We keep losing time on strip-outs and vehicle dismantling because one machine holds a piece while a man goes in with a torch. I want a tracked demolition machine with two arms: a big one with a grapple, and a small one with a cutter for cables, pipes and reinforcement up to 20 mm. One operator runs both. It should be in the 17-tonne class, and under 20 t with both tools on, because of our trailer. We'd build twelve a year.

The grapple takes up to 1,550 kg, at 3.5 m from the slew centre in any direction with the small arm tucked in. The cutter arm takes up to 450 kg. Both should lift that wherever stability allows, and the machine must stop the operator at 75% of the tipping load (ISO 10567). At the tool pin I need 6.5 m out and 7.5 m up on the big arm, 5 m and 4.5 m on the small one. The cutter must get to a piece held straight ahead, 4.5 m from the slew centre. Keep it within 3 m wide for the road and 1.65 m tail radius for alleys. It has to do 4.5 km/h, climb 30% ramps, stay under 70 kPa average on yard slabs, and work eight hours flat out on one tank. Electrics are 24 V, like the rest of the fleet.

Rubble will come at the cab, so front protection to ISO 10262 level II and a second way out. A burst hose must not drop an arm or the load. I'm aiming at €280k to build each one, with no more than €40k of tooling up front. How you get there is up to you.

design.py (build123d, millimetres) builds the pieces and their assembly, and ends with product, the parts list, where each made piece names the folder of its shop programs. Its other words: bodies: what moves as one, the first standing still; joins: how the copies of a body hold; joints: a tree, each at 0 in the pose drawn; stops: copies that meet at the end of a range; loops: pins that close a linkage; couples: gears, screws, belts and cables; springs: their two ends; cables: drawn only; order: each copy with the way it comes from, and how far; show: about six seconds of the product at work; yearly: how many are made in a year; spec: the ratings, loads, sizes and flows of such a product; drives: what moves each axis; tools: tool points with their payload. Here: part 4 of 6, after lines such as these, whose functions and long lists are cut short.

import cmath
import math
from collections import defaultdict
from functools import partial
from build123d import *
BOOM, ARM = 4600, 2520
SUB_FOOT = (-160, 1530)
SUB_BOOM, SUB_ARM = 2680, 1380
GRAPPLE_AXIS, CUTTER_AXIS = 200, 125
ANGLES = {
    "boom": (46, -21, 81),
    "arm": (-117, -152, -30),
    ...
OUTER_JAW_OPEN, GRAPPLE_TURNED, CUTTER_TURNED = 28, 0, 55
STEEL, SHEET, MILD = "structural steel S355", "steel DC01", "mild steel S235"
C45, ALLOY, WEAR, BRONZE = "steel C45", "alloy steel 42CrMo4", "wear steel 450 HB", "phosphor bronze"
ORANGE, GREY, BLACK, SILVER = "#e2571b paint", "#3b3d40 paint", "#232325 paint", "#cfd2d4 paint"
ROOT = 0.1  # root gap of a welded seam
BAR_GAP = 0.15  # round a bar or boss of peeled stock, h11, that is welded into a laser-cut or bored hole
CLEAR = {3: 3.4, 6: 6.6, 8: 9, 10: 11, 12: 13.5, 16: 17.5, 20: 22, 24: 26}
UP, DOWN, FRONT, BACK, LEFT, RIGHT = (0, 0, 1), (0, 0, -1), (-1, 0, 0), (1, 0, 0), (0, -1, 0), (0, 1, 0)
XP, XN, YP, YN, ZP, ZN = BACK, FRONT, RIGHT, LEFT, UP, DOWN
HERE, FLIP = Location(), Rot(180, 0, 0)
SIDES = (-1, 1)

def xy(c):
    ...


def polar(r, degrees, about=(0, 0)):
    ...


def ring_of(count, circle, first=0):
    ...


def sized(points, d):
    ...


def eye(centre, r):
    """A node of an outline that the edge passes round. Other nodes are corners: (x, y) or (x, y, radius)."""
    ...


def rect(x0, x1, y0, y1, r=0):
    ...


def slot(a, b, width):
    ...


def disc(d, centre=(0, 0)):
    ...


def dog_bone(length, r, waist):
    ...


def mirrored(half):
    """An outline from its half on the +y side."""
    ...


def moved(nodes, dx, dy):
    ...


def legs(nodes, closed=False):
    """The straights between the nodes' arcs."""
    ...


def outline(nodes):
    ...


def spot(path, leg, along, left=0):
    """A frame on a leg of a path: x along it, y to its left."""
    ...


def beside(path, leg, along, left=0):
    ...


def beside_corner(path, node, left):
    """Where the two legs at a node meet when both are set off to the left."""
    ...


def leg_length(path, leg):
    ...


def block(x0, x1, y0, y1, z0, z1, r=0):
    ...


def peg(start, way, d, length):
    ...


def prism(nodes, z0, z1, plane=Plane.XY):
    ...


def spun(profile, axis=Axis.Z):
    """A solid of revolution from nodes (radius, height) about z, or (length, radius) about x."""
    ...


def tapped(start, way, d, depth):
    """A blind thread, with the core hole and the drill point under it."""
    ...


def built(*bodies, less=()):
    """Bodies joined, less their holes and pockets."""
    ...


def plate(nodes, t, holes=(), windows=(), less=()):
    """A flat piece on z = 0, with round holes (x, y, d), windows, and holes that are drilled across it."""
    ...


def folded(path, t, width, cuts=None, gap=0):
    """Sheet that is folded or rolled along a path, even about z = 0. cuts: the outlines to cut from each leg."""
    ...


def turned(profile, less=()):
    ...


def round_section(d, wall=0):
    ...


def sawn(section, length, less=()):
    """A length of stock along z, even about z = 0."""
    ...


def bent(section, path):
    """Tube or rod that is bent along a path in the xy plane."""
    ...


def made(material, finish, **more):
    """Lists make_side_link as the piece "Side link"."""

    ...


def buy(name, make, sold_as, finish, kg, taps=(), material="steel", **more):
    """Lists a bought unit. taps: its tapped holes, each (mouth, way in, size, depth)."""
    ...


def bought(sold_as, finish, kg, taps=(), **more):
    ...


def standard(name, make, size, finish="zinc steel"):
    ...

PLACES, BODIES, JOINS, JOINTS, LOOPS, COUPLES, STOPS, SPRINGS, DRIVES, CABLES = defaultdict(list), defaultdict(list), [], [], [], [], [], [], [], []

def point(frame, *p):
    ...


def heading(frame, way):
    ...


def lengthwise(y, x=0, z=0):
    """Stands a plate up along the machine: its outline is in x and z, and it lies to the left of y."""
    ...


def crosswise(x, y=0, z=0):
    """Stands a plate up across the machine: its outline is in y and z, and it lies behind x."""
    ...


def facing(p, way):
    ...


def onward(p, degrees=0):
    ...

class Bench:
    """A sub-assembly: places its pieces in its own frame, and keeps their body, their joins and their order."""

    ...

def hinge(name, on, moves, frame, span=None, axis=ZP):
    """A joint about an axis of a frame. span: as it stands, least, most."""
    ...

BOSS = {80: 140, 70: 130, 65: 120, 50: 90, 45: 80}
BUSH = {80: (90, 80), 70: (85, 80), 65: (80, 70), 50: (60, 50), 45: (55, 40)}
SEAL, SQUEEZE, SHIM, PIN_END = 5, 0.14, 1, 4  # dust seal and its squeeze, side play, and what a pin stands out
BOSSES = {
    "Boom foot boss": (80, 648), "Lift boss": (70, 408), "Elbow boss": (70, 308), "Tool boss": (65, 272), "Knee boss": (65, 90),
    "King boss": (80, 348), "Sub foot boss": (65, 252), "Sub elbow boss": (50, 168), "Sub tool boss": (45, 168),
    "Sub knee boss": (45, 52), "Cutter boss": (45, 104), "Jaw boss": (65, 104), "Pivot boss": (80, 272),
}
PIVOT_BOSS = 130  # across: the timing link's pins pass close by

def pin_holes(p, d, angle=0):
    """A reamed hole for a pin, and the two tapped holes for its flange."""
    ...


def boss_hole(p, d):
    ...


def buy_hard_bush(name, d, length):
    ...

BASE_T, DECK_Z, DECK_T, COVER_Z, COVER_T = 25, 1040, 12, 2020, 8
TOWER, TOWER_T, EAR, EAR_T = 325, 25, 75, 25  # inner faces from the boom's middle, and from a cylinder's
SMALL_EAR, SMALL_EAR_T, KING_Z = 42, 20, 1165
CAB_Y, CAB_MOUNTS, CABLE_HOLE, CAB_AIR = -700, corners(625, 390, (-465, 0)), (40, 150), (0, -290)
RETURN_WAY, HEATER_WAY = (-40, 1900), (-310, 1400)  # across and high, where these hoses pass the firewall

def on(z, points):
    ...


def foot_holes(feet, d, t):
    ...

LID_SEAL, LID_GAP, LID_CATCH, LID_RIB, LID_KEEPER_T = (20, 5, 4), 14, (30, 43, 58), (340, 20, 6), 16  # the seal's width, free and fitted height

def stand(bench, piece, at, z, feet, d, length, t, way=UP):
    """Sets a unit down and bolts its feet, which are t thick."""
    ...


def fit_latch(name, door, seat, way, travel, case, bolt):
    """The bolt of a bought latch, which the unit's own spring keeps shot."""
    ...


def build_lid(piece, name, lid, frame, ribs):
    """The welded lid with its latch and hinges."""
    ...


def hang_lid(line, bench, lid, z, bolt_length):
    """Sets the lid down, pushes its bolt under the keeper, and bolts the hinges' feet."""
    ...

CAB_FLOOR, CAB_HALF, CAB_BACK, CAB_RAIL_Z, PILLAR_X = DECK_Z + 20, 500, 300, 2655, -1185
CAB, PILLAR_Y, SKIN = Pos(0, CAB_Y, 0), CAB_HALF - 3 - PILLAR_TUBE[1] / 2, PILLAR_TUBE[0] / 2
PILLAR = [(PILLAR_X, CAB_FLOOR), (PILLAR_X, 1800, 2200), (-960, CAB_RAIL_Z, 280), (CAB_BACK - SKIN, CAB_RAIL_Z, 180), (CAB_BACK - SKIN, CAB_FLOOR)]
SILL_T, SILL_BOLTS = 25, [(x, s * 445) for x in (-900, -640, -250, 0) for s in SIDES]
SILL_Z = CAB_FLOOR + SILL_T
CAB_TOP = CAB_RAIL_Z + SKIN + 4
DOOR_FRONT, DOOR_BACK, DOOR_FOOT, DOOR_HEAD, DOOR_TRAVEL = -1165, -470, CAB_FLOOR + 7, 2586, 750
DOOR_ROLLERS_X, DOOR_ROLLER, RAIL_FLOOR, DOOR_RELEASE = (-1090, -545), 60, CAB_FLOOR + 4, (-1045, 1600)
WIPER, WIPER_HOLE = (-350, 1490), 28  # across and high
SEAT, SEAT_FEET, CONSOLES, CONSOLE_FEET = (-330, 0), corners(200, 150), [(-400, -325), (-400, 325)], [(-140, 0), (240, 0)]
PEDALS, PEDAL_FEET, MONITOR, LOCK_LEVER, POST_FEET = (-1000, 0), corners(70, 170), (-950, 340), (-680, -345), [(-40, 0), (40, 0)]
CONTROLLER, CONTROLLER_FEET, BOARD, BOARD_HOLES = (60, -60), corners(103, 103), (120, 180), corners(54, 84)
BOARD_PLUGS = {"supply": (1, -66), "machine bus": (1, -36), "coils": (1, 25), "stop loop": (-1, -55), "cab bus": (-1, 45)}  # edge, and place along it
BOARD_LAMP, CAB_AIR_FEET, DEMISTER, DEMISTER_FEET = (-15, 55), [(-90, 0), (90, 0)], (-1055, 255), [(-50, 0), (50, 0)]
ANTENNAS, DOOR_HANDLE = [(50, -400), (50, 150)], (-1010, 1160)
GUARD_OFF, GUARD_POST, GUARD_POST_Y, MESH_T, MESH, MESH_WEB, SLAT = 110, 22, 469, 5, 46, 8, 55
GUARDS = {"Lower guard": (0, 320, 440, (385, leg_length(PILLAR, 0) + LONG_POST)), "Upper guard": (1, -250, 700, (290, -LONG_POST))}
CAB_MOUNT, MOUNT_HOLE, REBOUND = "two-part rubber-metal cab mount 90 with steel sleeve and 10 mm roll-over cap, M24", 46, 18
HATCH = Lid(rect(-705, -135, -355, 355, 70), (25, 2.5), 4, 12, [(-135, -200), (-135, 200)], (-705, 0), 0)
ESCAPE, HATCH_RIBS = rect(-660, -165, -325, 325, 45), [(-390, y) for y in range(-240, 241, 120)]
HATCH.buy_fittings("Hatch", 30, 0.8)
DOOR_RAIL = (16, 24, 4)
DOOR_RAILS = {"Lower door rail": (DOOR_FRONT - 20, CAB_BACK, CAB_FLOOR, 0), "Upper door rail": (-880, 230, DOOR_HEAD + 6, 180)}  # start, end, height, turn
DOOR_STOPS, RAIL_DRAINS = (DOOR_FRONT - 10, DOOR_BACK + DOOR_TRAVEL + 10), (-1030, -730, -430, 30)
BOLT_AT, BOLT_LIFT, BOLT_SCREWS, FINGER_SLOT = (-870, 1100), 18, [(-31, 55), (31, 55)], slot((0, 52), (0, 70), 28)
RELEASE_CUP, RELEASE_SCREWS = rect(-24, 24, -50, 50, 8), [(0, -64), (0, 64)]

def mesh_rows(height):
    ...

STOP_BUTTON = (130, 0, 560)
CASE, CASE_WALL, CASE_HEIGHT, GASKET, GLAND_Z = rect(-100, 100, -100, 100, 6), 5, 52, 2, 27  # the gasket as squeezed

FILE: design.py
def fit_controller(cab):
    box = Bench("controller", cab.frame * Pos(*CONTROLLER, CAB_FLOOR), "upper")
    case = box.put("Controller base")
    for side, along in BOARD_PLUGS.values():
        box.put("Case grommet", facing((side * CASE[2][0], along, GLAND_Z), (side, 0, 0)), (side, 0, 0), 10, press=case)
    box.step([box.copy("Standoff", Pos(*p, 6)) for p in BOARD_HOLES], UP, 10)
    box.put("Valve driver board", Pos(0, 0, 14), UP, 30)
    box.step([box.copy("Board screw", Pos(*p, 15.6)) for p in BOARD_HOLES], UP, 10)
    box.put("Case gasket", Pos(0, 0, CASE_HEIGHT), UP, 10, glue=case)
    cab.take(box, UP, 100)
    top = CAB_FLOOR + CASE_HEIGHT + GASKET
    lid = cab.put("Controller cover", Pos(*CONTROLLER, top), UP, 100)
    cab.put("Lamp window", Pos(*CONTROLLER, top + 3) * Pos(*BOARD_LAMP), UP, 10, press=lid)
    cab.bolt(6, 65, on(top + 3, moved(CONTROLLER_FEET, *CONTROLLER)))


def build_station():
    """The floor plate with all that the operator uses."""
    station = Bench("operator's station", CAB, "upper")
    station.put("Cab floor", Pos(0, 0, CAB_FLOOR - 10))
    fit_controller(station)
    for piece, at, feet, d, t in (("Cab air unit", CAB_AIR, CAB_AIR_FEET, 8, 6), ("Seat", SEAT, SEAT_FEET, 10, 8),
            ("Travel pedals", PEDALS, PEDAL_FEET, 8, 6), ("Monitor", MONITOR, POST_FEET, 8, 6), ("Lock lever", LOCK_LEVER, POST_FEET, 8, 6),
            ("Demister", DEMISTER, DEMISTER_FEET, 8, 6), *(("Console", at, CONSOLE_FEET, 8, 6) for at in CONSOLES)):
        stand(station, piece, at, CAB_FLOOR, feet, d, 2 * d, t)
    station.step([station.copy("Stop button", Pos(*at, CAB_FLOOR) * Pos(*STOP_BUTTON)) for at in CONSOLES], UP, 40)
    return station


WIPER_AT = Location(Plane((PILLAR_X - SKIN, *WIPER), YN, FRONT))


def build_cab():
    """The welded shell with its door and side glass; returns it and its two hoops."""
    cab, side = Bench("cab", CAB, "upper"), lengthwise(0)
    sill = cab.put("Cab sill", Pos(0, 0, CAB_FLOOR))
    post = cab.put("Cab post", Pos(DOOR_BACK + 30, -PILLAR_Y, (SILL_Z + CAB_RAIL_Z - SKIN) / 2), weld=sill)
    hoops = [cab.put("Cab hoop", lengthwise(s * PILLAR_Y), weld=under) for s, under in ((-1, [sill, post]), (1, sill))]
    for place, way in ((onward((0, CAB_RAIL_Z)), UP), (onward((-700, CAB_RAIL_Z)), UP),
            (spot(PILLAR, 1, leg_length(PILLAR, 1) - 30), FRONT), (onward((PILLAR_X, 1420)), FRONT)):
        bar = cab.put("Cab cross bar", side * place, way, weld=hoops)
    cab.put("Wiper motor", WIPER_AT, UP, 100, weld=bar)
    left = cab.put("Cab left wall", lengthwise(3 - CAB_HALF), LEFT, weld=[sill, hoops[0], post])
    right = cab.put("Cab right wall", lengthwise(CAB_HALF), RIGHT, weld=[sill, hoops[1]])
    roof, top = cab.put("Cab roof", side, weld=[sill, *hoops]), Pos(0, 0, CAB_TOP + ROOT / 2)
    cab.put("Hatch keeper", top * HATCH.latch * lengthwise(LID_KEEPER_T / 2), weld=roof)
    rail_y = -CAB_HALF - DOOR_RAIL[0] / 2
    rails = [cab.put(name, crosswise((x + end) / 2, rail_y, z) * Rot(0, 0, turn), LEFT, weld=left) for name, (x, end, z, turn) in DOOR_RAILS.items()]
    for leg, _, _, feet in GUARDS.values():
        for piece, along in zip(("Guard post", "Long guard post"), feet):
            for hoop, s in zip(hoops, (1, -1)):
                foot = side * spot(PILLAR, leg, along, SKIN + GUARD_OFF / 2) * Pos(0, 0, s * GUARD_POST_Y) * Rot(-90, 0, 0) * Rot(0, 0, 180 * leg)
                cab.put(piece, foot, heading(foot, ZP), weld=hoop)
    catches = [cab.put("Door catch", lengthwise(rail_y - DOOR_RAIL[0] / 2, BOLT_AT[0] + x, CAB_FLOOR), LEFT, weld=rails[0]) for x in (0, DOOR_TRAVEL)]
    cab.put("Door seal", lengthwise(-CAB_HALF), LEFT, glue=left)
    leaf = Bench("cab door", CAB, "cab door")
    door = leaf.put("Cab door", lengthwise(rail_y + 3))
    leaf.put("Door handle", Pos(DOOR_HANDLE[0], rail_y - 3, DOOR_HANDLE[1]) * Rot(0, 0, 180), LEFT, weld=door)
    for k, x in enumerate(DOOR_ROLLERS_X, 1):
        axle, wheel = lengthwise(rail_y - 3, x, RAIL_FLOOR + DOOR_ROLLER / 2), f"door roller {k}"
        leaf.step([leaf.copy("Roller plate", axle, weld=door), leaf.copy("Door roller", axle, wheel)], LEFT, 20)
        hinge(wheel, "cab door", wheel, CAB * axle)
    cab.take(leaf, BACK, 1500)
    stops = [cab.put("Door stop", lengthwise(rail_y + 2, x, RAIL_FLOOR + 10), UP, 30) for x in DOOR_STOPS]
    cab.bolt(6, 12, [(x, rail_y - DOOR_RAIL[0] / 2, RAIL_FLOOR + 10) for x in DOOR_STOPS], LEFT)
    cup = lengthwise(rail_y - 3, *DOOR_RELEASE)
    cab.put("Door release", cup, LEFT, 50, "cab door")
    cab.bolt(6, 12, on(6, RELEASE_SCREWS), ZP, cup, "cab door")
    seat = lengthwise(rail_y - 3, *BOLT_AT)
    case, bolt = cab.step([cab.copy("Cab latch", seat, "cab door"), cab.copy("Drop bolt", seat, "cab door latch")], LEFT, 50)
    cab.bolt(6, 12, on(6, BOLT_SCREWS), ZP, seat, "cab door")
    for x, y in CAB_MOUNTS:  # these and the nuts under the roof come up through the sill
        cab.step([cab.copy("Rebound pad", Pos(x, y, SILL_Z))], UP, 20, [(SEAT[0] - x, -y, 0), (0, 0, -200)])

    cab.put("Quarter glass", lengthwise(7 - CAB_HALF), RIGHT, 200, glue=left)
    cab.put("Right glass", lengthwise(CAB_HALF + 4), RIGHT, glue=right)
    cab.put("Rear glass", crosswise(CAB_BACK + 4 + ROOT / 2), BACK, glue=roof)
    cab.put("Pillar trim", lengthwise(-CAB_HALF), LEFT, glue=left)
    for pane in ("Door glass", "Knee glass"):
        cab.put(pane, lengthwise(rail_y - 3), LEFT, body="cab door", glue=door)
    cab.put("Cable bush", crosswise(CAB_BACK + 4 + ROOT / 2, HEATER_WAY[0] - CAB_Y, HEATER_WAY[1]), BACK, 40, press=roof)
    cab.put("Hatch seal", top, glue=roof)
    hatch = build_lid("Roof hatch", "Hatch", HATCH, CAB * top, HATCH_RIBS)
    hang_lid(cab, hatch, HATCH, CAB_TOP + ROOT / 2, 20)
    cab.step([cab.copy("Aerial", top * Pos(*p)) for p in ANTENNAS], UP, 20)
    for x, y in ANTENNAS + HATCH.deck_holes():
        cab.step([cab.copy("Nut M8", Pos(x, y, CAB_TOP + ROOT / 2 - 4) * FLIP)], DOWN, 150, [(SEAT[0] - x, -y, 0), (0, 0, -1700)])
    JOINTS.append({"name": "cab door", "type": "slide", "on": "upper", "moves": "cab door", "at": point(CAB, DOOR_BACK, rail_y, DOOR_FOOT),
        "axis": list(BACK), "range": [0, DOOR_TRAVEL], "after": {"cab door latch": BOLT_LIFT}, "holds_by": [bolt, catches[0]]})
    fit_latch("cab door latch", "cab door", CAB * seat, YP, BOLT_LIFT, case, bolt)
    STOPS.extend({"joint": "cab door", "at": at, "between": [door, stop]} for at, stop in zip((0, DOOR_TRAVEL), stops))
    return cab, hoops


def fit_cab(line):
    """The station goes on the deck first, and the shell is lowered over it."""
    line.step([line.copy("Cab mount", CAB * Pos(*p, DECK_Z)) for p in CAB_MOUNTS], UP)
    line.take(build_station(), UP, 1200)
    line.put("Cable bush", CAB * Pos(*CABLE_HOLE, CAB_FLOOR), UP, 40, press="Cab floor-1")
    cab, hoops = build_cab()
    line.take(cab, UP, 1400)
    for d, length, z, points in ((24, 110, SILL_Z + REBOUND, CAB_MOUNTS), (12, 35, SILL_Z, SILL_BOLTS)):
        for x, y in points:  # in through the windscreen's opening
            line.bolt(d, length, [(x, y, z)], UP, CAB, reach=1000, then=[(0, -y / 5, 0), (-1400 - x, 0, 0)])
    pane = Bench("windscreen", CAB, "upper")
    glass = pane.put("Windscreen", lengthwise(0), glue=hoops)
    pane.put("Wiper grommet", WIPER_AT * Pos(0, 0, ROOT / 2), FRONT, 20, press=glass)
    line.take(pane, FRONT, 15, [(0, 0, 1800)])
    line.put("Wiper arm", CAB * WIPER_AT, FRONT, 100, press="Wiper motor-1")
    for name, (leg, start, height, feet) in GUARDS.items():
        place = CAB * lengthwise(0) * spot(PILLAR, leg, start + height / 2, SKIN) * Rot(0, 90, 0)
        screen, rows = Bench(name.lower(), place, "upper"), mesh_rows(height)
        mesh = screen.put(name)
        for row in range(0, rows + 1, 2):
            screen.put("Guard slat", Pos(0, 0, (row - rows / 2) * MESH - MESH_WEB / 2), YN, weld=mesh)
        line.take(screen, heading(place, YP))
        line.bolt(10, 20, [(s * GUARD_POST_Y, GUARD_OFF + MESH_T, along - start - height / 2) for s in SIDES for along in feet], YP, place)


# ---------------------------------------------------------------- main boom
LIFT_HEAD, ARM_FOOT, BOOM_HALF, BOOM_WALL, BOOM_SKIN, FORK_T = (1825, 830), (2660, 1015), 145, 10, 12, 25
BOOM_TOP = [(10, 121), (1500, 1265, 1300), (4230, 255)]
BOOM_BOTTOM = [(4230, -10), (1577, 695, 1400), (70, -65)]
BOOM_HEEL = eye((0, 0), 88)
LAMP, LAMP_BOLTS = (2110, 830), [(-35, 0), (35, 0)]
PIPE, PIPE_PITCH, PAD_T, WIDE_PAD_T = (25, 3.5), 50, 35, 16  # the pad lifts the pipes clear of the sub boom's fork


# The booms' sides are butt-welded from lengths of plate. A seam's frame lies along it, with the boom's foot on its left.
SEAMS = {"Boom": [onward((1030, 620), 122), spot(BOOM_TOP, 1, 680) * Rot(0, 0, 90)], "Sub boom": [onward((1060, 565), 118)]}
SIDE_PLATES = {"Boom": ("Boom foot side", "Boom side", "Boom tip side"), "Sub boom": ("Sub foot side", "Sub boom side")}


def side_length(side, seams, k):
    """What lies of a side between its seams k - 1 and k."""
    beyond = lambda seam, s: seam * prism(rect(-5000, 5000, -s * ROOT / 2, s * 5000), -1, 50)
    return built(side, less=[*(beyond(seam, 1) for seam in seams[:k]), *(beyond(seam, -1) for seam in seams[k:])])


def boom_side(k):
    holes = [boss_hole((0, 0), 80), boss_hole(LIFT_HEAD, 70)] + sized(moved(LAMP_BOLTS, *LAMP), 8)
    return side_length(plate([BOOM_HEEL, *BOOM_TOP, *BOOM_BOTTOM], BOOM_WALL, holes), SEAMS["Boom"], k)


@made(STEEL, ORANGE)
def make_boom_foot_side():
    return boom_side(0)


@made(STEEL, ORANGE)
def make_boom_side():
    return boom_side(1)


@made(STEEL, ORANGE)
def make_boom_tip_side():
    return boom_side(2)


@made(STEEL, ORANGE)
def make_boom_top():
    return folded(BOOM_TOP, BOOM_SKIN, 2 * BOOM_HALF + 30, gap=ROOT)


@made(STEEL, ORANGE)
def make_boom_bottom():
    return folded(BOOM_BOTTOM, BOOM_SKIN, 2 * BOOM_HALF + 30, gap=ROOT)


@made(STEEL, ORANGE)
def make_boom_end():
    return folded([BOOM_TOP[-1], BOOM_BOTTOM[0]], 12, 2 * (BOOM_HALF + BOOM_WALL) - 2)


def wrap(before, end, after, t, width):
    """A rolled plate that shuts a box round a boss, between the ends of its top and bottom plates."""
    path = [before, end, after]
    return folded([beside(path, 0, ROOT), end, beside(path, 1, leg_length(path, 1) - ROOT)], t, width, gap=ROOT)


@made(STEEL, ORANGE)
def make_boom_foot_wrap():
    return wrap(BOOM_BOTTOM[-1], BOOM_HEEL, BOOM_TOP[0], 10, 2 * BOOM_HALF + 30)


# With the side plate it holds the boss over 26 mm: 110 MPa when both lift cylinders stall while the machine slews
@made(STEEL, ORANGE)
def make_boom_foot_doubler():
    return plate([eye((0, 0), 84), (340, 95, 40), (235, 270, 40), (10, 108, 60)], 16, [boss_hole((0, 0), 80)])


BOOM_BAFFLES = [onward((1010, 640), 122)]
ARM_EAR_FOOT, EAR_BAFFLE, EAR_BAFFLES = (5, 780), (340, 12), (60, 400, 740)  # along the top plate; depth, thickness and places


@made(STEEL, ORANGE)
def make_boom_baffle():
    return folded([(-180, 0), (180, 0)], 6, 2 * BOOM_HALF)


@made(STEEL, ORANGE)
def make_ear_baffle():
    """Welded to the top plate under the arm cylinder's ears, it carries their couple into the sides: 174 MPa at a stall."""
    return plate(rect(-BOOM_HALF, BOOM_HALF, -EAR_BAFFLE[0], 0), EAR_BAFFLE[1])


@made(STEEL, ORANGE)
def make_boom_fork():
    nodes = [eye((BOOM, 0), 100), (4245, 243), (4090, 290, 40), (4020, 180, 100), (4060, 52, 30), (4245, -6)]
    return plate(nodes, FORK_T, pin_holes((BOOM, 0), 70))


@made(STEEL, ORANGE)
def make_lift_doubler():
    return plate(disc(290), 8, [(0, 0, BOSS[70] + 1)])


@made(STEEL, ORANGE)
def make_arm_cylinder_ear():
    face = lambda along, off=0: beside(BOOM_TOP, 1, along, BOOM_SKIN + ROOT + off)
    heel, toe = ARM_EAR_FOOT
    nodes = [face(heel), face(heel, 12), (2450, 1075, 600), eye(ARM_FOOT, 78), (2790, 900, 200), face(toe, 12), face(toe)]
    return plate(nodes, EAR_T, pin_holes(ARM_FOOT, 70))


@bought("LED work lamp 24 V 30 W with bracket", "black plastic", 0.9, material="PA6")
def make_work_lamp():
    return built(block(-50, 50, -18, 18, 0, 5), block(-15, 15, -12, 12, 0, 45), block(-35, 40, -20, 75, 35, 135, 15), less=foot_holes(LAMP_BOLTS, 8, 5))


# The load limiter's sensors sit on the right side of each link, and on the deck
SENSOR_PAD_T, DECK_SENSOR, ARM_SENSOR, SUB_BOOM_SENSOR, SUB_ARM_SENSOR = 12, (-640, 1030), (330, 330), (760, 385), (380, 120)
LINK_SENSORS = {"": (250, 0), "sub ": (195, 68)}


@bought("dynamic inclination sensor, 360 degrees, CAN in and out, 24 V, IP69K", "black plastic", 0.15, material="PA6")
def make_angle_sensor():
    return built(block(-45, 45, -16, 16, 0, 6), block(-24, 24, -18, 18, 0, 22, 3), less=foot_holes(LAMP_BOLTS, 8, 6))


@made(MILD, ORANGE)
def make_sensor_pad():
    return plate(rect(-47, 47, -18, 18, 4), SENSOR_PAD_T, sized(LAMP_BOLTS, 8))


BOOM_PIPE = [beside(BOOM_TOP, 0, 800), BOOM_TOP[1], beside(BOOM_TOP, 1, leg_length(BOOM_TOP, 1) + 120)]


@made(MILD, ORANGE)
def make_boom_pipe():
    return bent(round_section(*PIPE), BOOM_PIPE)


def pipe_clamp(pitch, half):
    """A saddle that holds two pipes down on a pad."""
    r, foot = PIPE[0] / 2, PIPE[0] / 2 + 3
    with BuildPart() as clamp:
        with BuildSketch(Plane.XY.offset(-12.5)):
            add(outline([(-half, foot), (half, foot), (half, 36, 8), (-half, 36, 8)]))
            add([outline(disc(PIPE[0], (s * pitch / 2, r))) for s in SIDES], mode=Mode.SUBTRACT)
        extrude(amount=25)
        add([peg((x, 0, 0), YP, CLEAR[10], 40) for x in clamp_bolts(pitch)], mode=Mode.SUBTRACT)
    return clamp.part


def clamp_bolts(pitch):
    return [0] if pitch == PIPE_PITCH else [-pitch / 2 + 30, pitch / 2 - 30]


TOP_PITCH = 270


@made(MILD, ORANGE)
def make_twin_clamp():
    return pipe_clamp(PIPE_PITCH, 48)


@made(MILD, ORANGE)
def make_twin_pad():
    return plate(rect(-45, 45, -18, 18), PAD_T, less=[tapped((0, 0, PAD_T), ZN, 10, 20)])


@made(MILD, ORANGE)
def make_wide_clamp():
    return pipe_clamp(TOP_PITCH, 157)


@made(MILD, ORANGE)
def make_wide_pad():
    return plate(rect(-150, 150, -18, 18), WIDE_PAD_T, [(x, 0, 10) for x in clamp_bolts(TOP_PITCH)])


# ---------------------------------------------------------------- main arm and its linkage
ARM_TAIL, TILT_FOOT, LINK_PIN, SIDE_LINK, H_LINK, TOOL_PIN = (-588, 242), (455, 525), (2215, 20), 535, 490, (-35, 405)
ARM_HALF, TOOL_EAR, TOOL_EAR_T = 110, 137, 25
ARM_TOP = [(-420, 566), (2445, 85)]
ARM_BOTTOM = [(2445, -72), (-60, -105, 140), (-455, 235, 70), ARM_TOP[0]]
ARM_PIPE, STOP_VALVE, VALVE_SOCKET = [(740, 280), (1622, 101)], 80, 15  # the valve's length beyond its pipe, and over it
ARM_TIP = eye((ARM, 0), 72)


@made(STEEL, ORANGE)
def make_arm_side():
    return plate([*ARM_BOTTOM[:-1], *ARM_TOP, ARM_TIP], BOOM_WALL, [boss_hole((0, 0), 70), boss_hole(LINK_PIN, 65), boss_hole((ARM, 0), 65)])


@made(STEEL, ORANGE)
def make_arm_top():
    return folded(ARM_TOP, BOOM_SKIN, 2 * ARM_HALF + 30)


@made(STEEL, ORANGE)
def make_arm_bottom():
    return folded(ARM_BOTTOM, BOOM_SKIN, 2 * ARM_HALF + 30, gap=ROOT)


@made(STEEL, ORANGE)
def make_arm_tip_wrap():
    return wrap(ARM_TOP[-1], ARM_TIP, ARM_BOTTOM[0], 8, 2 * ARM_HALF + 30)


@made(STEEL, ORANGE)
def make_arm_baffle():
    return folded([(520, -85), (560, 390)], 6, 2 * ARM_HALF)


def on_arm_back(leg, along, off=0):
    return beside(ARM_BOTTOM, leg, along, BOOM_SKIN + ROOT + off)


def on_arm_top(along, off=0):
    return beside(ARM_TOP, 0, along, BOOM_SKIN + off)


# The tail's ears run round the arm's heel to the elbow, so that the cylinder's thrust goes into the sides as shear: 232 MPa at a stall.
TAIL_EAR = [on_arm_back(2, leg_length(ARM_BOTTOM, 2)), eye(ARM_TAIL, 78), on_arm_back(1, 20, 10), on_arm_back(1, 20),
    (*beside_corner(ARM_BOTTOM, 2, BOOM_SKIN + ROOT), ARM_BOTTOM[2][2] + BOOM_SKIN + ROOT)]
TILT_EAR = [on_arm_top(400), on_arm_top(400, 8), (200, 510, 900), eye(TILT_FOOT, 75), on_arm_top(1030)]


@made(STEEL, ORANGE)
def make_tail_ear():
    return plate(TAIL_EAR, EAR_T, pin_holes(ARM_TAIL, 70, 90))


@made(STEEL, ORANGE)
def make_tail_cover():
    """Closes the tail between its ears."""
    start, end, way = legs(TAIL_EAR, True)[0]
    return folded([xy(start + 20 * way), xy(end - 35 * way)], 8, 2 * EAR)


@made(STEEL, ORANGE)
def make_tilt_ear():
    return plate(TILT_EAR, EAR_T, pin_holes(TILT_FOOT, 70))


@made(STEEL, ORANGE)
def make_tilt_ear_cover():
    """Closes the sweep from the arm's back up to the tilt cylinder's foot."""
    _, end, way = legs(TILT_EAR, True)[2]
    return folded([xy(end - 35 * way), TILT_EAR[2], TILT_EAR[1]], 6, 2 * EAR)


@made(MILD, ORANGE)
def make_arm_pipe():
    return sawn(round_section(*PIPE), leg_length(ARM_PIPE, 0))


@bought(f"ball stop valve for {PIPE[0]} pipe, 400 bar, with cutting-ring coupling and square stem", ORANGE, 0.9)
def make_stop_valve():
    nut = prism(ring_of(6, 41.6), -VALVE_SOCKET, STOP_VALVE, Plane.YZ)
    stem = [peg((STOP_VALVE / 2 - 5, 0, 0), ZP, 28, 32), block(STOP_VALVE / 2 - 12, STOP_VALVE / 2 + 2, -7, 7, 32, 44)]
    return built(nut, block(10, STOP_VALVE - 20, -22, 22, -22, 22, 3), *stem, less=[peg((0, 0, 0), XN, PIPE[0], VALVE_SOCKET)])


@made(STEEL, ORANGE)
def make_side_link():
    return plate(dog_bone(SIDE_LINK, 68, 30), TOOL_EAR_T, pin_holes((0, 0), 65) + pin_holes((SIDE_LINK, 0), 65))


@made(STEEL, ORANGE)
def make_tool_link_side():
    return plate(dog_bone(H_LINK, 72, 42), 25, [boss_hole((x, 0), 65) for x in (0, H_LINK)])


@made(STEEL, ORANGE)
def make_tool_link_web():
    return folded([(110, -8), (H_LINK - 110, -8)], 15, 170)


# ---------------------------------------------------------------- grapple
HEAD_PLATE, ROTATOR, HEAD_PORT = 425, (455, 510), (125, GRAPPLE_AXIS)  # along the tool from the arm's tip
BODY_TOP = ROTATOR[1] + 25
INNER_PIVOT, OUTER_PIVOT, JAW_FOOT = (1015, -215), (1035, 105), (635, 390)
JAW_LEVER, INNER_CRANK, OUTER_CRANK = polar(225, -140), polar(135, 138), polar(135, -56)
TINE_BARS, ROOT_BAR, TINE_BAR, TINE_T, TINE_PITCH = [(270, 80), (690, 185)], 110, 90, 45, 169
# Both bolt circles straddle the side plates. Prying with the tilt cylinder puts 102 kN m on them: at worst 60 kN on an M16 of the head,
# and 125 kN on an M20 of the body, which is tightened to 160 kN
HEAD_BOLTS = [polar(272, a + s * k) for a in (0, 180) for s in SIDES for k in (22, 45, 76)]
BODY_BOLTS = [polar(218, a + k) for a in (0, 180) for k in (-30, -10, 10, 30, 77, 90, 103)]
GRAPPLE_RIBS = (-130, 80)


@made(STEEL, ORANGE)
def make_grapple_head_side():
    nodes = [eye((0, 0), 72), (HEAD_PLATE, -95), (HEAD_PLATE, 515), (150, 545, 60), eye(TOOL_PIN, 75), (40, 200, 150)]
    return plate(nodes, TOOL_EAR_T, [*pin_holes((0, 0), 65), *pin_holes(TOOL_PIN, 65), (*HEAD_PORT, 84)])


@made(STEEL, ORANGE)
def make_grapple_head_front():
    return folded([(HEAD_PLATE, 515), (165, 515)], 12, 2 * TOOL_EAR)


@made(STEEL, ORANGE)
def make_grapple_head_back():
    return folded([(290, -88), (HEAD_PLATE, -88)], 12, 2 * TOOL_EAR)


@made(STEEL, ORANGE)
def make_grapple_head_rib():
    return plate([(HEAD_PLATE, 0), (HEAD_PLATE, 110), (HEAD_PLATE - 30, 110), (110, 15), (110, 0)], 15)


@made(STEEL, ORANGE)
def make_grapple_flange():
    return plate(disc(700), ROTATOR[0] - HEAD_PLATE, [(0, 0, 220), *sized(HEAD_BOLTS, CLEAR[16])])


# Each rotator turns on a four-point ring of 20 mm balls, where its two parts meet. By ISO 76 the grapple's, 66 balls on a 490 circle, bears
# 124 kN m at rest, and the cutter's, 34 on 250, 31 kN m; prying with the tilt cylinders puts 102 and 27 on them
ROTATOR_BALL, ROTATOR_RACE_Z = 20, 24


def rotator_race(inner, play):
    """The race's section, upward, with so much play toward the case."""
    r, half = inner / 2 + play, ROTATOR_BALL / 2
    return [(r, ROTATOR_RACE_Z - half), (r + half, ROTATOR_RACE_Z), (r, ROTATOR_RACE_Z + half)]


def rotator_case(outer, inner, height, motor):
    """The fixed ring, with the motor and the oil swivel on its back."""
    return spun([(0, -motor[1]), (motor[0] / 2 - 10, -motor[1]), (motor[0] / 2, 10 - motor[1]), (motor[0] / 2, 0), (outer / 2, 0),
        (outer / 2, height - 6), (inner / 2 + 0.1, height - 6), *rotator_race(inner, 0.1)[::-1], (inner / 2 + 0.1, 10), (0, 10)])


def rotator_ring(inner, height):
    return spun([(0, 10.2), (inner / 2, 10.2), *rotator_race(inner, 0), (inner / 2, height), (0, height)])


GRAPPLE_ROTATOR = "hydraulic rotator 2 kN m: ring bearing, motor with brake valve and oil swivel"
buy("Grapple rotator case", partial(rotator_case, 600, 490, 55, (200, 170)), GRAPPLE_ROTATOR, ORANGE, 78, [((*p, 0), ZP, 16, 35) for p in HEAD_BOLTS])
buy("Grapple rotator ring", partial(rotator_ring, 490, 55), GRAPPLE_ROTATOR, ORANGE, 61, [((*p, 55), ZN, 20, 35) for p in BODY_BOLTS])


@made(STEEL, ORANGE)
def make_grapple_top():
    return plate([(-310, -175, 20), (0, -275, 400), (310, -175, 20), (310, 175, 20), (0, 275, 400), (-310, 175, 20)], BODY_TOP - ROTATOR[1],
        [(0, 0, 80), *sized(BODY_BOLTS, CLEAR[20])])


@made(STEEL, ORANGE)
def make_grapple_side():
    nodes = [(BODY_TOP, -290), (720, -325, 200), eye(INNER_PIVOT, 100), eye(OUTER_PIVOT, 100), eye(JAW_FOOT, 99), (BODY_TOP, 300)]
    return plate(nodes, TOOL_EAR_T, [*pin_holes(INNER_PIVOT, 80), *pin_holes(OUTER_PIVOT, 80), *pin_holes(JAW_FOOT, 65), (735, 185, 105),
        (620, -20, 105), (865, -45, 32)])


@made(STEEL, ORANGE)
def make_grapple_guard():
    return folded([(900, 325), (650, 505, 92), (545, 440)], 10, 2 * TOOL_EAR, {0: [slot((110, 0), (170, 0), 70)]})


@made(STEEL, ORANGE)
def make_grapple_rib():
    return plate([(BODY_TOP, 0), (950, 0), (950, 10), (BODY_TOP + 30, 60), (BODY_TOP, 60)], 15)


@made(WEAR, ORANGE)
def make_tine():
    edge = [(1116, -8), (985, 48), (925, 68), (915, 50), (895, 76), (830, 92), (818, 72), (798, 97), (730, 106), (716, 86), (698, 106),
        (630, 101), (616, 80), (598, 97), (488, 77)]
    nodes = [eye(TINE_BARS[0], 78), (680, 300, 600), (1000, 150, 300), (1122, 6), *edge]
    return plate(nodes, TINE_T, [(*p, d + 2 * BAR_GAP) for p, d in zip(TINE_BARS, (ROOT_BAR, TINE_BAR))])


@made(STEEL, ORANGE)
def make_long_tine_bar():
    return sawn(round_section(TINE_BAR), 2 * TINE_PITCH + TINE_T + 6)


@made(STEEL, ORANGE)
def make_short_tine_bar():
    return sawn(round_section(TINE_BAR), TINE_PITCH + TINE_T + 6)


# A root bar passes the jaw's moment to the tines: 130 MPa of shear when the cylinder stalls.
@made(STEEL, ORANGE)
def make_long_root_bar():
    return sawn(round_section(ROOT_BAR), 2 * TINE_PITCH + TINE_T + 6)


@made(STEEL, ORANGE)
def make_short_root_bar():
    return sawn(round_section(ROOT_BAR), TINE_PITCH + TINE_T + 6)


PIVOT_HOLE = (0, 0, PIVOT_BOSS + 2 * BAR_GAP)


@made(WEAR, ORANGE)
def make_outer_jaw_lever():
    return plate([eye((0, 0), 88), eye(OUTER_CRANK, 72), eye(TINE_BARS[0], 74)], SMALL_EAR_T,
        [PIVOT_HOLE, *pin_holes(OUTER_CRANK, 70, 35), (*TINE_BARS[0], ROOT_BAR + 2 * BAR_GAP)])


@made(WEAR, ORANGE)
def make_inner_jaw_lever():
    bar = (TINE_BARS[0][0], -TINE_BARS[0][1])
    holes = [PIVOT_HOLE, *pin_holes(JAW_LEVER, 70), *pin_holes(INNER_CRANK, 70, 57), (*bar, ROOT_BAR + 2 * BAR_GAP)]
    return plate([eye(JAW_LEVER, 72), eye(bar, 74), eye(INNER_CRANK, 72)], SMALL_EAR_T, holes)


def swung(pivot, arm, degrees):
    return complex(*pivot) + complex(*arm) * cmath.rect(1, math.radians(degrees))


TIMING_ENDS = swung(INNER_PIVOT, INNER_CRANK, ANGLES["grapple jaws"][0]), swung(OUTER_PIVOT, OUTER_CRANK, OUTER_JAW_OPEN)
# When one jaw alone meets the work the link carries 850 kN: 440 MPa of bending in its pins and 175 MPa on its steel bushes; half in an even grip.
TIMING_LINK, TIMING_BUSH = abs(TIMING_ENDS[1] - TIMING_ENDS[0]), 70
buy_hard_bush("Timing bush", 70, TIMING_BUSH)


@made(ALLOY, ORANGE)
def make_timing_link():
    nodes = [eye((0, 0), 62), (TIMING_LINK / 2, -36, 60), eye((TIMING_LINK, 0), 62), (TIMING_LINK / 2, 36, 60)]
    return plate(nodes, 2 * (SMALL_EAR - SHIM), [(x, 0, BUSH[70][0]) for x in (0, TIMING_LINK)])


# ---------------------------------------------------------------- swing post and sub boom
CHEEK, CHEEK_T, POST_FOOT, POST_EAR_T = 127, 30, 930, 60
POST_WEB_X, POST_RIB = -130, 170  # the web's front face, and how far the ribs reach ahead of it
SUB_LIFT_FOOT, SWING_LEVER = (-375, 1223), (-280, 210)
SUB_LIFT_HEAD, SUB_ARM_FOOT, SUB_HALF, SUB_WALL, SUB_SKIN, SUB_EAR, SUB_EAR_T = (1400, 345), (1470, 870), 77, 8, 10, 85, 20
SUB_TOP = [(10, 94), (1380, 830, 150), (2440, 198)]
SUB_BOTTOM = [(2440, -10), (1270, 505, 250), (50, -63)]
SUB_HEEL, SUB_BAFFLE = eye((0, 0), 76), onward((1290, 495), 76)
SUB_RIB, SUB_RIBS = (205, 10), (0, 140, 1032)  # depth and thickness; their places along the top's front leg
SUB_FORK_T = 30
SUB_PIPE = [beside(SUB_TOP, 1, -70, -62), beside(SUB_TOP, 1, 1090, -62)]


def post_cheek(back):
    nodes = [(back, POST_FOOT), (back, 1400, 20), *([(-85, 1420, 60)] if back > 0 else []), eye(SUB_FOOT, 76), (-320, 1290, 80), (-320, POST_FOOT, 25)]
    return plate(nodes, CHEEK_T, pin_holes(SUB_FOOT, 65))


@made(STEEL, ORANGE)
def make_outer_cheek():
    return post_cheek(55)


@made(STEEL, ORANGE)
def make_inner_cheek():
    return post_cheek(-100)


@made(STEEL, ORANGE)
def make_post_ledge():
    return plate([(-230, -CHEEK - CHEEK_T), (-205, -CHEEK - CHEEK_T - 25), (35, -CHEEK - CHEEK_T - 25, 8), (35, -CHEEK - CHEEK_T)], 15)


@made(STEEL, ORANGE)
def make_post_ear():
    return plate([eye((0, 0), 100), (-100, CHEEK), (-195, CHEEK), (-195, -CHEEK), (-100, -CHEEK)], POST_EAR_T, pin_holes((0, 0), 80))


@made(STEEL, ORANGE)
def make_post_web():
    return plate(rect(-CHEEK, CHEEK, KING_Z - 175, KING_Z + 175), 20)


@made(STEEL, ORANGE)
def make_post_cylinder_ear():
    return plate([(POST_WEB_X, 1335), eye(SUB_LIFT_FOOT, 55), (-290, 1000, 30), (POST_WEB_X, 1000)], SMALL_EAR_T, pin_holes(SUB_LIFT_FOOT, 50))


# Behind each swing lever it boxes the inner cheek to the cylinder's ear and the web
@made(STEEL, ORANGE)
def make_post_rib():
    return plate(rect(POST_WEB_X - POST_RIB, POST_WEB_X, SMALL_EAR + SMALL_EAR_T, CHEEK), SMALL_EAR_T)


@made(STEEL, ORANGE)
def make_swing_lever():
    y = CHEEK + CHEEK_T
    return plate([(-160, y), eye(SWING_LEVER, 47), (-318, y)], SMALL_EAR_T, pin_holes(SWING_LEVER, 50))


def sub_boom_side(k):
    return side_length(plate([SUB_HEEL, *SUB_TOP, *SUB_BOTTOM], SUB_WALL, [boss_hole((0, 0), 65)]), SEAMS["Sub boom"], k)


@made(STEEL, ORANGE)
def make_sub_foot_side():
    return sub_boom_side(0)


@made(STEEL, ORANGE)
def make_sub_boom_side():
    return sub_boom_side(1)


SUB_FOOT_DISC = (235, 140)


@made(MILD, ORANGE)
def make_sub_foot_disc():
    return plate(disc(76), 8, [(0, 0, 20)])


@made(STEEL, ORANGE)
def make_sub_foot_wrap():
    return wrap(SUB_BOTTOM[-1], SUB_HEEL, SUB_TOP[0], SUB_WALL, 2 * SUB_HALF + 26)


# With the side plate it holds the boss over 28 mm: 85 MPa when the swing cylinder stalls
@made(STEEL, ORANGE)
def make_sub_foot_doubler():
    return plate([eye((0, 0), 72), (330, 85, 30), (270, 215, 30), (10, 84, 50)], SUB_EAR_T, [boss_hole((0, 0), 65)])


@made(STEEL, ORANGE)
def make_sub_boom_top():
    return folded(SUB_TOP, SUB_SKIN, 2 * SUB_HALF + 26, gap=ROOT)


@made(STEEL, ORANGE)
def make_sub_boom_bottom():
    return folded(SUB_BOTTOM, SUB_SKIN, 2 * SUB_HALF + 26, gap=ROOT)


@made(STEEL, ORANGE)
def make_sub_boom_end():
    return folded([SUB_TOP[-1], SUB_BOTTOM[0]], SUB_SKIN, 2 * (SUB_HALF + SUB_WALL) - 2)


@made(STEEL, ORANGE)
def make_sub_boom_baffle():
    return folded([(0, 0), (309, 0)], 6, 2 * SUB_HALF)


# Two stand under the ends of the arm cylinder's ears, and one shuts the box where the fork begins
@made(STEEL, ORANGE)
def make_sub_boom_rib():
    return plate(rect(-SUB_HALF, SUB_HALF, -SUB_RIB[0], 0), SUB_RIB[1])


@made(STEEL, ORANGE)
def make_sub_boom_fork():
    nodes = [eye((SUB_BOOM, 0), 60), (2452, 186), (2330, 255, 30), (2260, 180, 60), (2290, 65, 30), (2452, -8)]
    return plate(nodes, SUB_FORK_T, pin_holes((SUB_BOOM, 0), 50))

@made(STEEL, ORANGE)
def make_sub_lift_ear():
    face = lambda along: beside(SUB_BOTTOM, 0, leg_length(SUB_BOTTOM, 0) - along, SUB_SKIN + ROOT)
    return plate([face(0), face(330), eye(SUB_LIFT_HEAD, 55)], SMALL_EAR_T, pin_holes(SUB_LIFT_HEAD, 50))


@made(STEEL, ORANGE)
def make_sub_arm_cylinder_ear():
    face = lambda along: beside(SUB_TOP, 1, along, SUB_SKIN + ROOT)
    return plate([face(0), eye(SUB_ARM_FOOT, 55), face(150)], SMALL_EAR_T, pin_holes(SUB_ARM_FOOT, 50))


@made(MILD, ORANGE)
def make_sub_pipe():
    return sawn(round_section(*PIPE), leg_length(SUB_PIPE, 0))


ROD_GUARD, ROD_GUARD_LENGTH, ROD_GUARD_BOLTS = [(-72, -20), (-72, -72, 8), (72, -72, 8), (72, -20)], 760, (-95, -135)


@made(MILD, ORANGE)
def make_rod_guard():
    holes = [disc(CLEAR[10], (leg_length(ROD_GUARD, 1) / 2, -70 - x - ROD_GUARD_LENGTH / 2)) for x in ROD_GUARD_BOLTS]
    return folded(ROD_GUARD, 4, ROD_GUARD_LENGTH, {1: holes})


# ---------------------------------------------------------------- sub arm and its linkage
SUB_TAIL, SUB_TILT_FOOT, SUB_LINK_PIN, SUB_SIDE_LINK, SUB_H_LINK, SUB_TOOL_PIN = (-355, 205), (65, 385), (1180, 18), 355, 335, (15, 300)
SUB_ARM_FACE, SUB_ARM_WALL = 68, 12  # the sides hold the elbow boss when the swing cylinder stalls
SUB_ARM_TOP = [(-60, 325), (1328, 60)]
SUB_ARM_BOTTOM = [(1328, -50), (-66, -72, 64), SUB_ARM_TOP[0]]
MANIFOLD, MANIFOLD_BOLTS = (770, 50), [(0, -30), (0, 30)]
SUB_ARM_TIP = eye((SUB_ARM, 0), 50)


@made(STEEL, ORANGE)
def make_sub_arm_side():
    holes = [boss_hole((0, 0), 50), boss_hole(SUB_LINK_PIN, 45), boss_hole((SUB_ARM, 0), 45), *sized(moved(MANIFOLD_BOLTS, *MANIFOLD), 8)]
    return plate([*SUB_ARM_BOTTOM[:-1], *SUB_ARM_TOP, SUB_ARM_TIP], SUB_ARM_WALL, holes)


@made(STEEL, ORANGE)
def make_sub_arm_top():
    return folded(SUB_ARM_TOP, SUB_WALL, 2 * SUB_ARM_FACE + 8)


@made(STEEL, ORANGE)
def make_sub_arm_bottom():
    return folded(SUB_ARM_BOTTOM, SUB_WALL, 2 * SUB_ARM_FACE + 8, gap=ROOT)


@made(STEEL, ORANGE)
def make_sub_tip_wrap():
    return wrap(SUB_ARM_TOP[-1], SUB_ARM_TIP, SUB_ARM_BOTTOM[0], 6, 2 * SUB_ARM_FACE + 8)


@made(STEEL, ORANGE)
def make_sub_arm_ear():
    back, top = (lambda along: beside(SUB_ARM_BOTTOM, 1, along, SUB_WALL + ROOT)), (lambda along: beside(SUB_ARM_TOP, 0, along, SUB_WALL))
    nodes = [back(25), (-170, 135, 250), eye(SUB_TAIL, 56), (-190, 465, 330), eye(SUB_TILT_FOOT, 54), top(225), top(-6),
        back(leg_length(SUB_ARM_BOTTOM, 1))]
    return plate(nodes, SMALL_EAR_T, pin_holes(SUB_TAIL, 50) + pin_holes(SUB_TILT_FOOT, 50))


@bought("hose manifold with two shut-off valves", ORANGE, 2)
def make_hose_manifold():
    return built(block(-40, 40, -48, 48, 0, 36, 4), peg((-70, 0, 20), XP, 28, 140), less=foot_holes(MANIFOLD_BOLTS, 8, 36))


@made(STEEL, ORANGE)
def make_sub_side_link():
    middle = SUB_SIDE_LINK / 2
    nodes = [eye((0, 0), 50), (middle + 30, 25, 110), eye((SUB_SIDE_LINK, 0), 50), (middle + 20, 115, 200)]  # 145 MPa at a stall
    return plate(nodes, SUB_EAR_T, pin_holes((0, 0), 45) + pin_holes((SUB_SIDE_LINK, 0), 45))


@made(STEEL, ORANGE)
def make_sub_tool_link_side():
    return plate(dog_bone(SUB_H_LINK, 50, 26), 15, [boss_hole((x, 0), 45) for x in (0, SUB_H_LINK)])


@made(STEEL, ORANGE)
def make_sub_tool_link_web():
    return folded([(120, -6), (SUB_H_LINK - 120, -6)], 12, 96)


# ---------------------------------------------------------------- cutter
CUTTER_PLATE, CUTTER_ROTATOR, CUTTER_PORT = 215, (240, 290), (155, CUTTER_AXIS)
CUTTER_TOP, CUTTER_HALF, CUTTER_JAW_T = CUTTER_ROTATOR[1] + 20, 53, 50
CUTTER_PIVOT, CUTTER_HEAD, CUTTER_LEVER = (770, 125), (375, 195), (-80, 210)
CUTTER_HEAD_BOLTS = [polar(145, a + k) for a in (0, 90, 180, 270) for k in (-15, 15)]
CUTTER_BODY_BOLTS = [polar(100, a) for a in (-15, 15, 90, 165, 195, 270)]
CUTTING_EDGE, BLADE, BLADE_BOLTS = [(100, -110), (350, 65)], (230, 60, 19.6), [(55, 36), (175, 36)]
BLADE_SEAT, SEAT_PLAY, RECESS_DEPTH = spot(CUTTING_EDGE, 0, 45, -12), 0.1, 8
JAW_RECESSES = [[(20, 185, 17), (130, 20, 17), (175, 49, 17), (150, 175, 17)], [(172, 173, 17), (194, 62, 17), (345, 160, 17)]]


@made(STEEL, BLACK)
def make_cutter_head_side():
    nodes = [eye((0, 0), 52), (CUTTER_PLATE, -42), (CUTTER_PLATE, 292), eye(SUB_TOOL_PIN, 54), (20, 150, 120)]
    return plate(nodes, SUB_EAR_T, [*pin_holes((0, 0), 45), *pin_holes(SUB_TOOL_PIN, 45), (*CUTTER_PORT, 64)])


@made(STEEL, BLACK)
def make_cutter_head_front():
    return folded([(85, 286), (CUTTER_PLATE, 286)], 10, 2 * SUB_EAR)


@made(STEEL, BLACK)
def make_cutter_flange():
    return plate(disc(400), CUTTER_ROTATOR[0] - CUTTER_PLATE, [(0, 0, 160), *sized(CUTTER_HEAD_BOLTS, CLEAR[12])])


CUTTER_ROTATOR_UNIT = "hydraulic rotator 600 N m: ring bearing, motor with brake valve and oil swivel"
buy("Cutter rotator case", partial(rotator_case, 330, 250, 50, (140, 115)), CUTTER_ROTATOR_UNIT, BLACK, 24,
    [((*p, 0), ZP, 12, 28) for p in CUTTER_HEAD_BOLTS])
buy("Cutter rotator ring", partial(rotator_ring, 250, 50), CUTTER_ROTATOR_UNIT, BLACK, 14, [((*p, 50), ZN, 16, 32) for p in CUTTER_BODY_BOLTS])


@made(STEEL, BLACK)
def make_cutter_top():
    return plate(disc(310), CUTTER_TOP - CUTTER_ROTATOR[1], [(0, 0, 60), *sized(CUTTER_BODY_BOLTS, CLEAR[16])])


@made(STEEL, BLACK)
def make_cutter_side():
    half = [(CUTTER_TOP, 125), eye(CUTTER_HEAD, 48), (440, 105, 40), (660, 150, 150), eye(CUTTER_PIVOT, 76)]
    holes = [h for s in SIDES for (x, y), d in ((CUTTER_HEAD, 45), (CUTTER_PIVOT, 65)) for h in pin_holes((x, s * y), d, s * 60)]
    return plate(mirrored(half), 25, holes)


@made(STEEL, BLACK)
def make_cutter_rib():
    return plate([(CUTTER_TOP, 0), (640, 0), (640, 8), (CUTTER_TOP + 25, 55), (CUTTER_TOP, 55)], 12)


def blade_outline(play=0):
    length, width, _ = BLADE
    return [(-play, 0), (length + play, 0), (length + play, width + play, 11 + play), (-play, width + play, 11 + play)]


JAW_BOSSES = {"Jaw boss": (0, 0), "Cutter boss": CUTTER_LEVER}


@made(WEAR, BLACK)
def make_cutter_jaw():
    nodes = [eye((0, 0), 82), *CUTTING_EDGE, (462, 58), (468, 70), (395, 195, 130), eye(CUTTER_LEVER, 58), (-52, 108, 30)]
    holes = [boss_hole(p, BOSSES[name][0]) for name, p in JAW_BOSSES.items()] + [(*point(BLADE_SEAT, *p, 0)[:2], 12) for p in BLADE_BOLTS]
    seat = BLADE_SEAT * prism([(x, y or -5, *r) for x, y, *r in blade_outline(SEAT_PLAY)], 0, BLADE[2])
    return plate(nodes, CUTTER_JAW_T, holes, less=[seat, *(prism(recess, z, z + RECESS_DEPTH)
        for recess in JAW_RECESSES for z in (0, CUTTER_JAW_T - RECESS_DEPTH))])


BLADE_BEVEL, BLADE_LAND = 60, 6  # a square land takes the cut; the bevel relieves it
BLADE_BACK = (BLADE[2] - BLADE_LAND) / math.tan(math.radians(BLADE_BEVEL))


BLADE_SCREW, BLADE_SINK = (26.88, 45), 27.4  # ISO 10642 M12: its head and length; the countersink takes it below the shearing face


def make_blade_screw():
    head, length = BLADE_SCREW
    return turned([(0, -length), (6, -length), (6, 6 - head / 2), (head / 2, 0), (0, 0)], [prism(ring_of(6, 9.2), -4.5, 0)])


standard("Blade screw", make_blade_screw, f"ISO10642 M12x{BLADE_SCREW[1]}", "blackened steel")


# It is hardened right through, so that it can be reground and shimmed; the threads are in the jaw.
@made("tool steel O1", "blackened steel")
def make_blade():
    length, _, t = BLADE
    bevel = prism([(0, BLADE_LAND), (BLADE_BACK, t), (0, t)], 0, length, Plane.YZ)
    sinks = [spun([(0, 0), (BLADE_SINK / 2, 0), (0, BLADE_SINK / 2)]).moved(Pos(*p)) for p in BLADE_BOLTS]
    return plate(blade_outline(), t, sized(BLADE_BOLTS, CLEAR[12]), less=[bevel, *sinks])


# ---------------------------------------------------------------- cylinders
def knee(link_pin, tip, tool_pin, side_link, tool_link, degrees):
    """Where side links, H-link and rod meet."""
    a, b = complex(*link_pin), swung((tip, 0), tool_pin, degrees)
    d = abs(b - a)
    return a + side_link * (b - a) / d * cmath.exp(1j * math.acos((side_link**2 + d * d - tool_link**2) / (2 * side_link * d)))


MAIN_KNEE = partial(knee, LINK_PIN, ARM, TOOL_PIN, SIDE_LINK, H_LINK)
SUB_KNEE = partial(knee, SUB_LINK_PIN, SUB_ARM, SUB_TOOL_PIN, SUB_SIDE_LINK, SUB_H_LINK)


def ahead_of(pivot, p):
    return pivot[0] - p[0], p[1] - pivot[1]


# What the valves pass to each joint in l/min, and the joints whose load the rod side carries
FLOWS = {"boom": 220, "arm": 200, "tilt": 135, "grapple jaws": 60, "swing": 23, "sub boom": 80, "sub arm": 70, "sub tilt": 55, "cutter jaw": 30}
PULLED = ("arm", "tilt", "swing", "sub arm", "sub tilt")
BARRELS, LINKS_AT = {}, {}  # the body and frame of each barrel, and of each side link's sensor, as fitted


EXTRAS = {"Swing": ", with CAN stroke sensor", "Cutter": ", both ports in the rod's eye"}
HELD = dict.fromkeys(("Lift", "Arm", "Sub lift", "Sub arm"), "Holding valve") | {"Grapple": "Check valve"}
HOLDING_BOLTS, HOLDING_T = [(-15, 0), (15, 0)], 32


# It sits on the cylinder's ports, so that a burst hose lets nothing fall
@bought("flange-on hose-burst holding valve to ISO 8643, 400 bar, with relief and CAN pressure sensor", ORANGE, 1.2)
def make_holding_valve():
    return built(block(-35, 35, -30, 30, 0, HOLDING_T, 3), peg((30, 0, HOLDING_T / 2), XP, 22, 35), less=foot_holes(HOLDING_BOLTS, 8, HOLDING_T))


# It keeps the grapple shut on its load when a hose bursts or the engine stops
@bought("flange-on double pilot-operated check valve, 400 bar, 60 l/min, with relief", ORANGE, 1)
def make_check_valve():
    return built(block(-35, 35, -30, 30, 0, HOLDING_T, 3), less=foot_holes(HOLDING_BOLTS, 8, HOLDING_T))
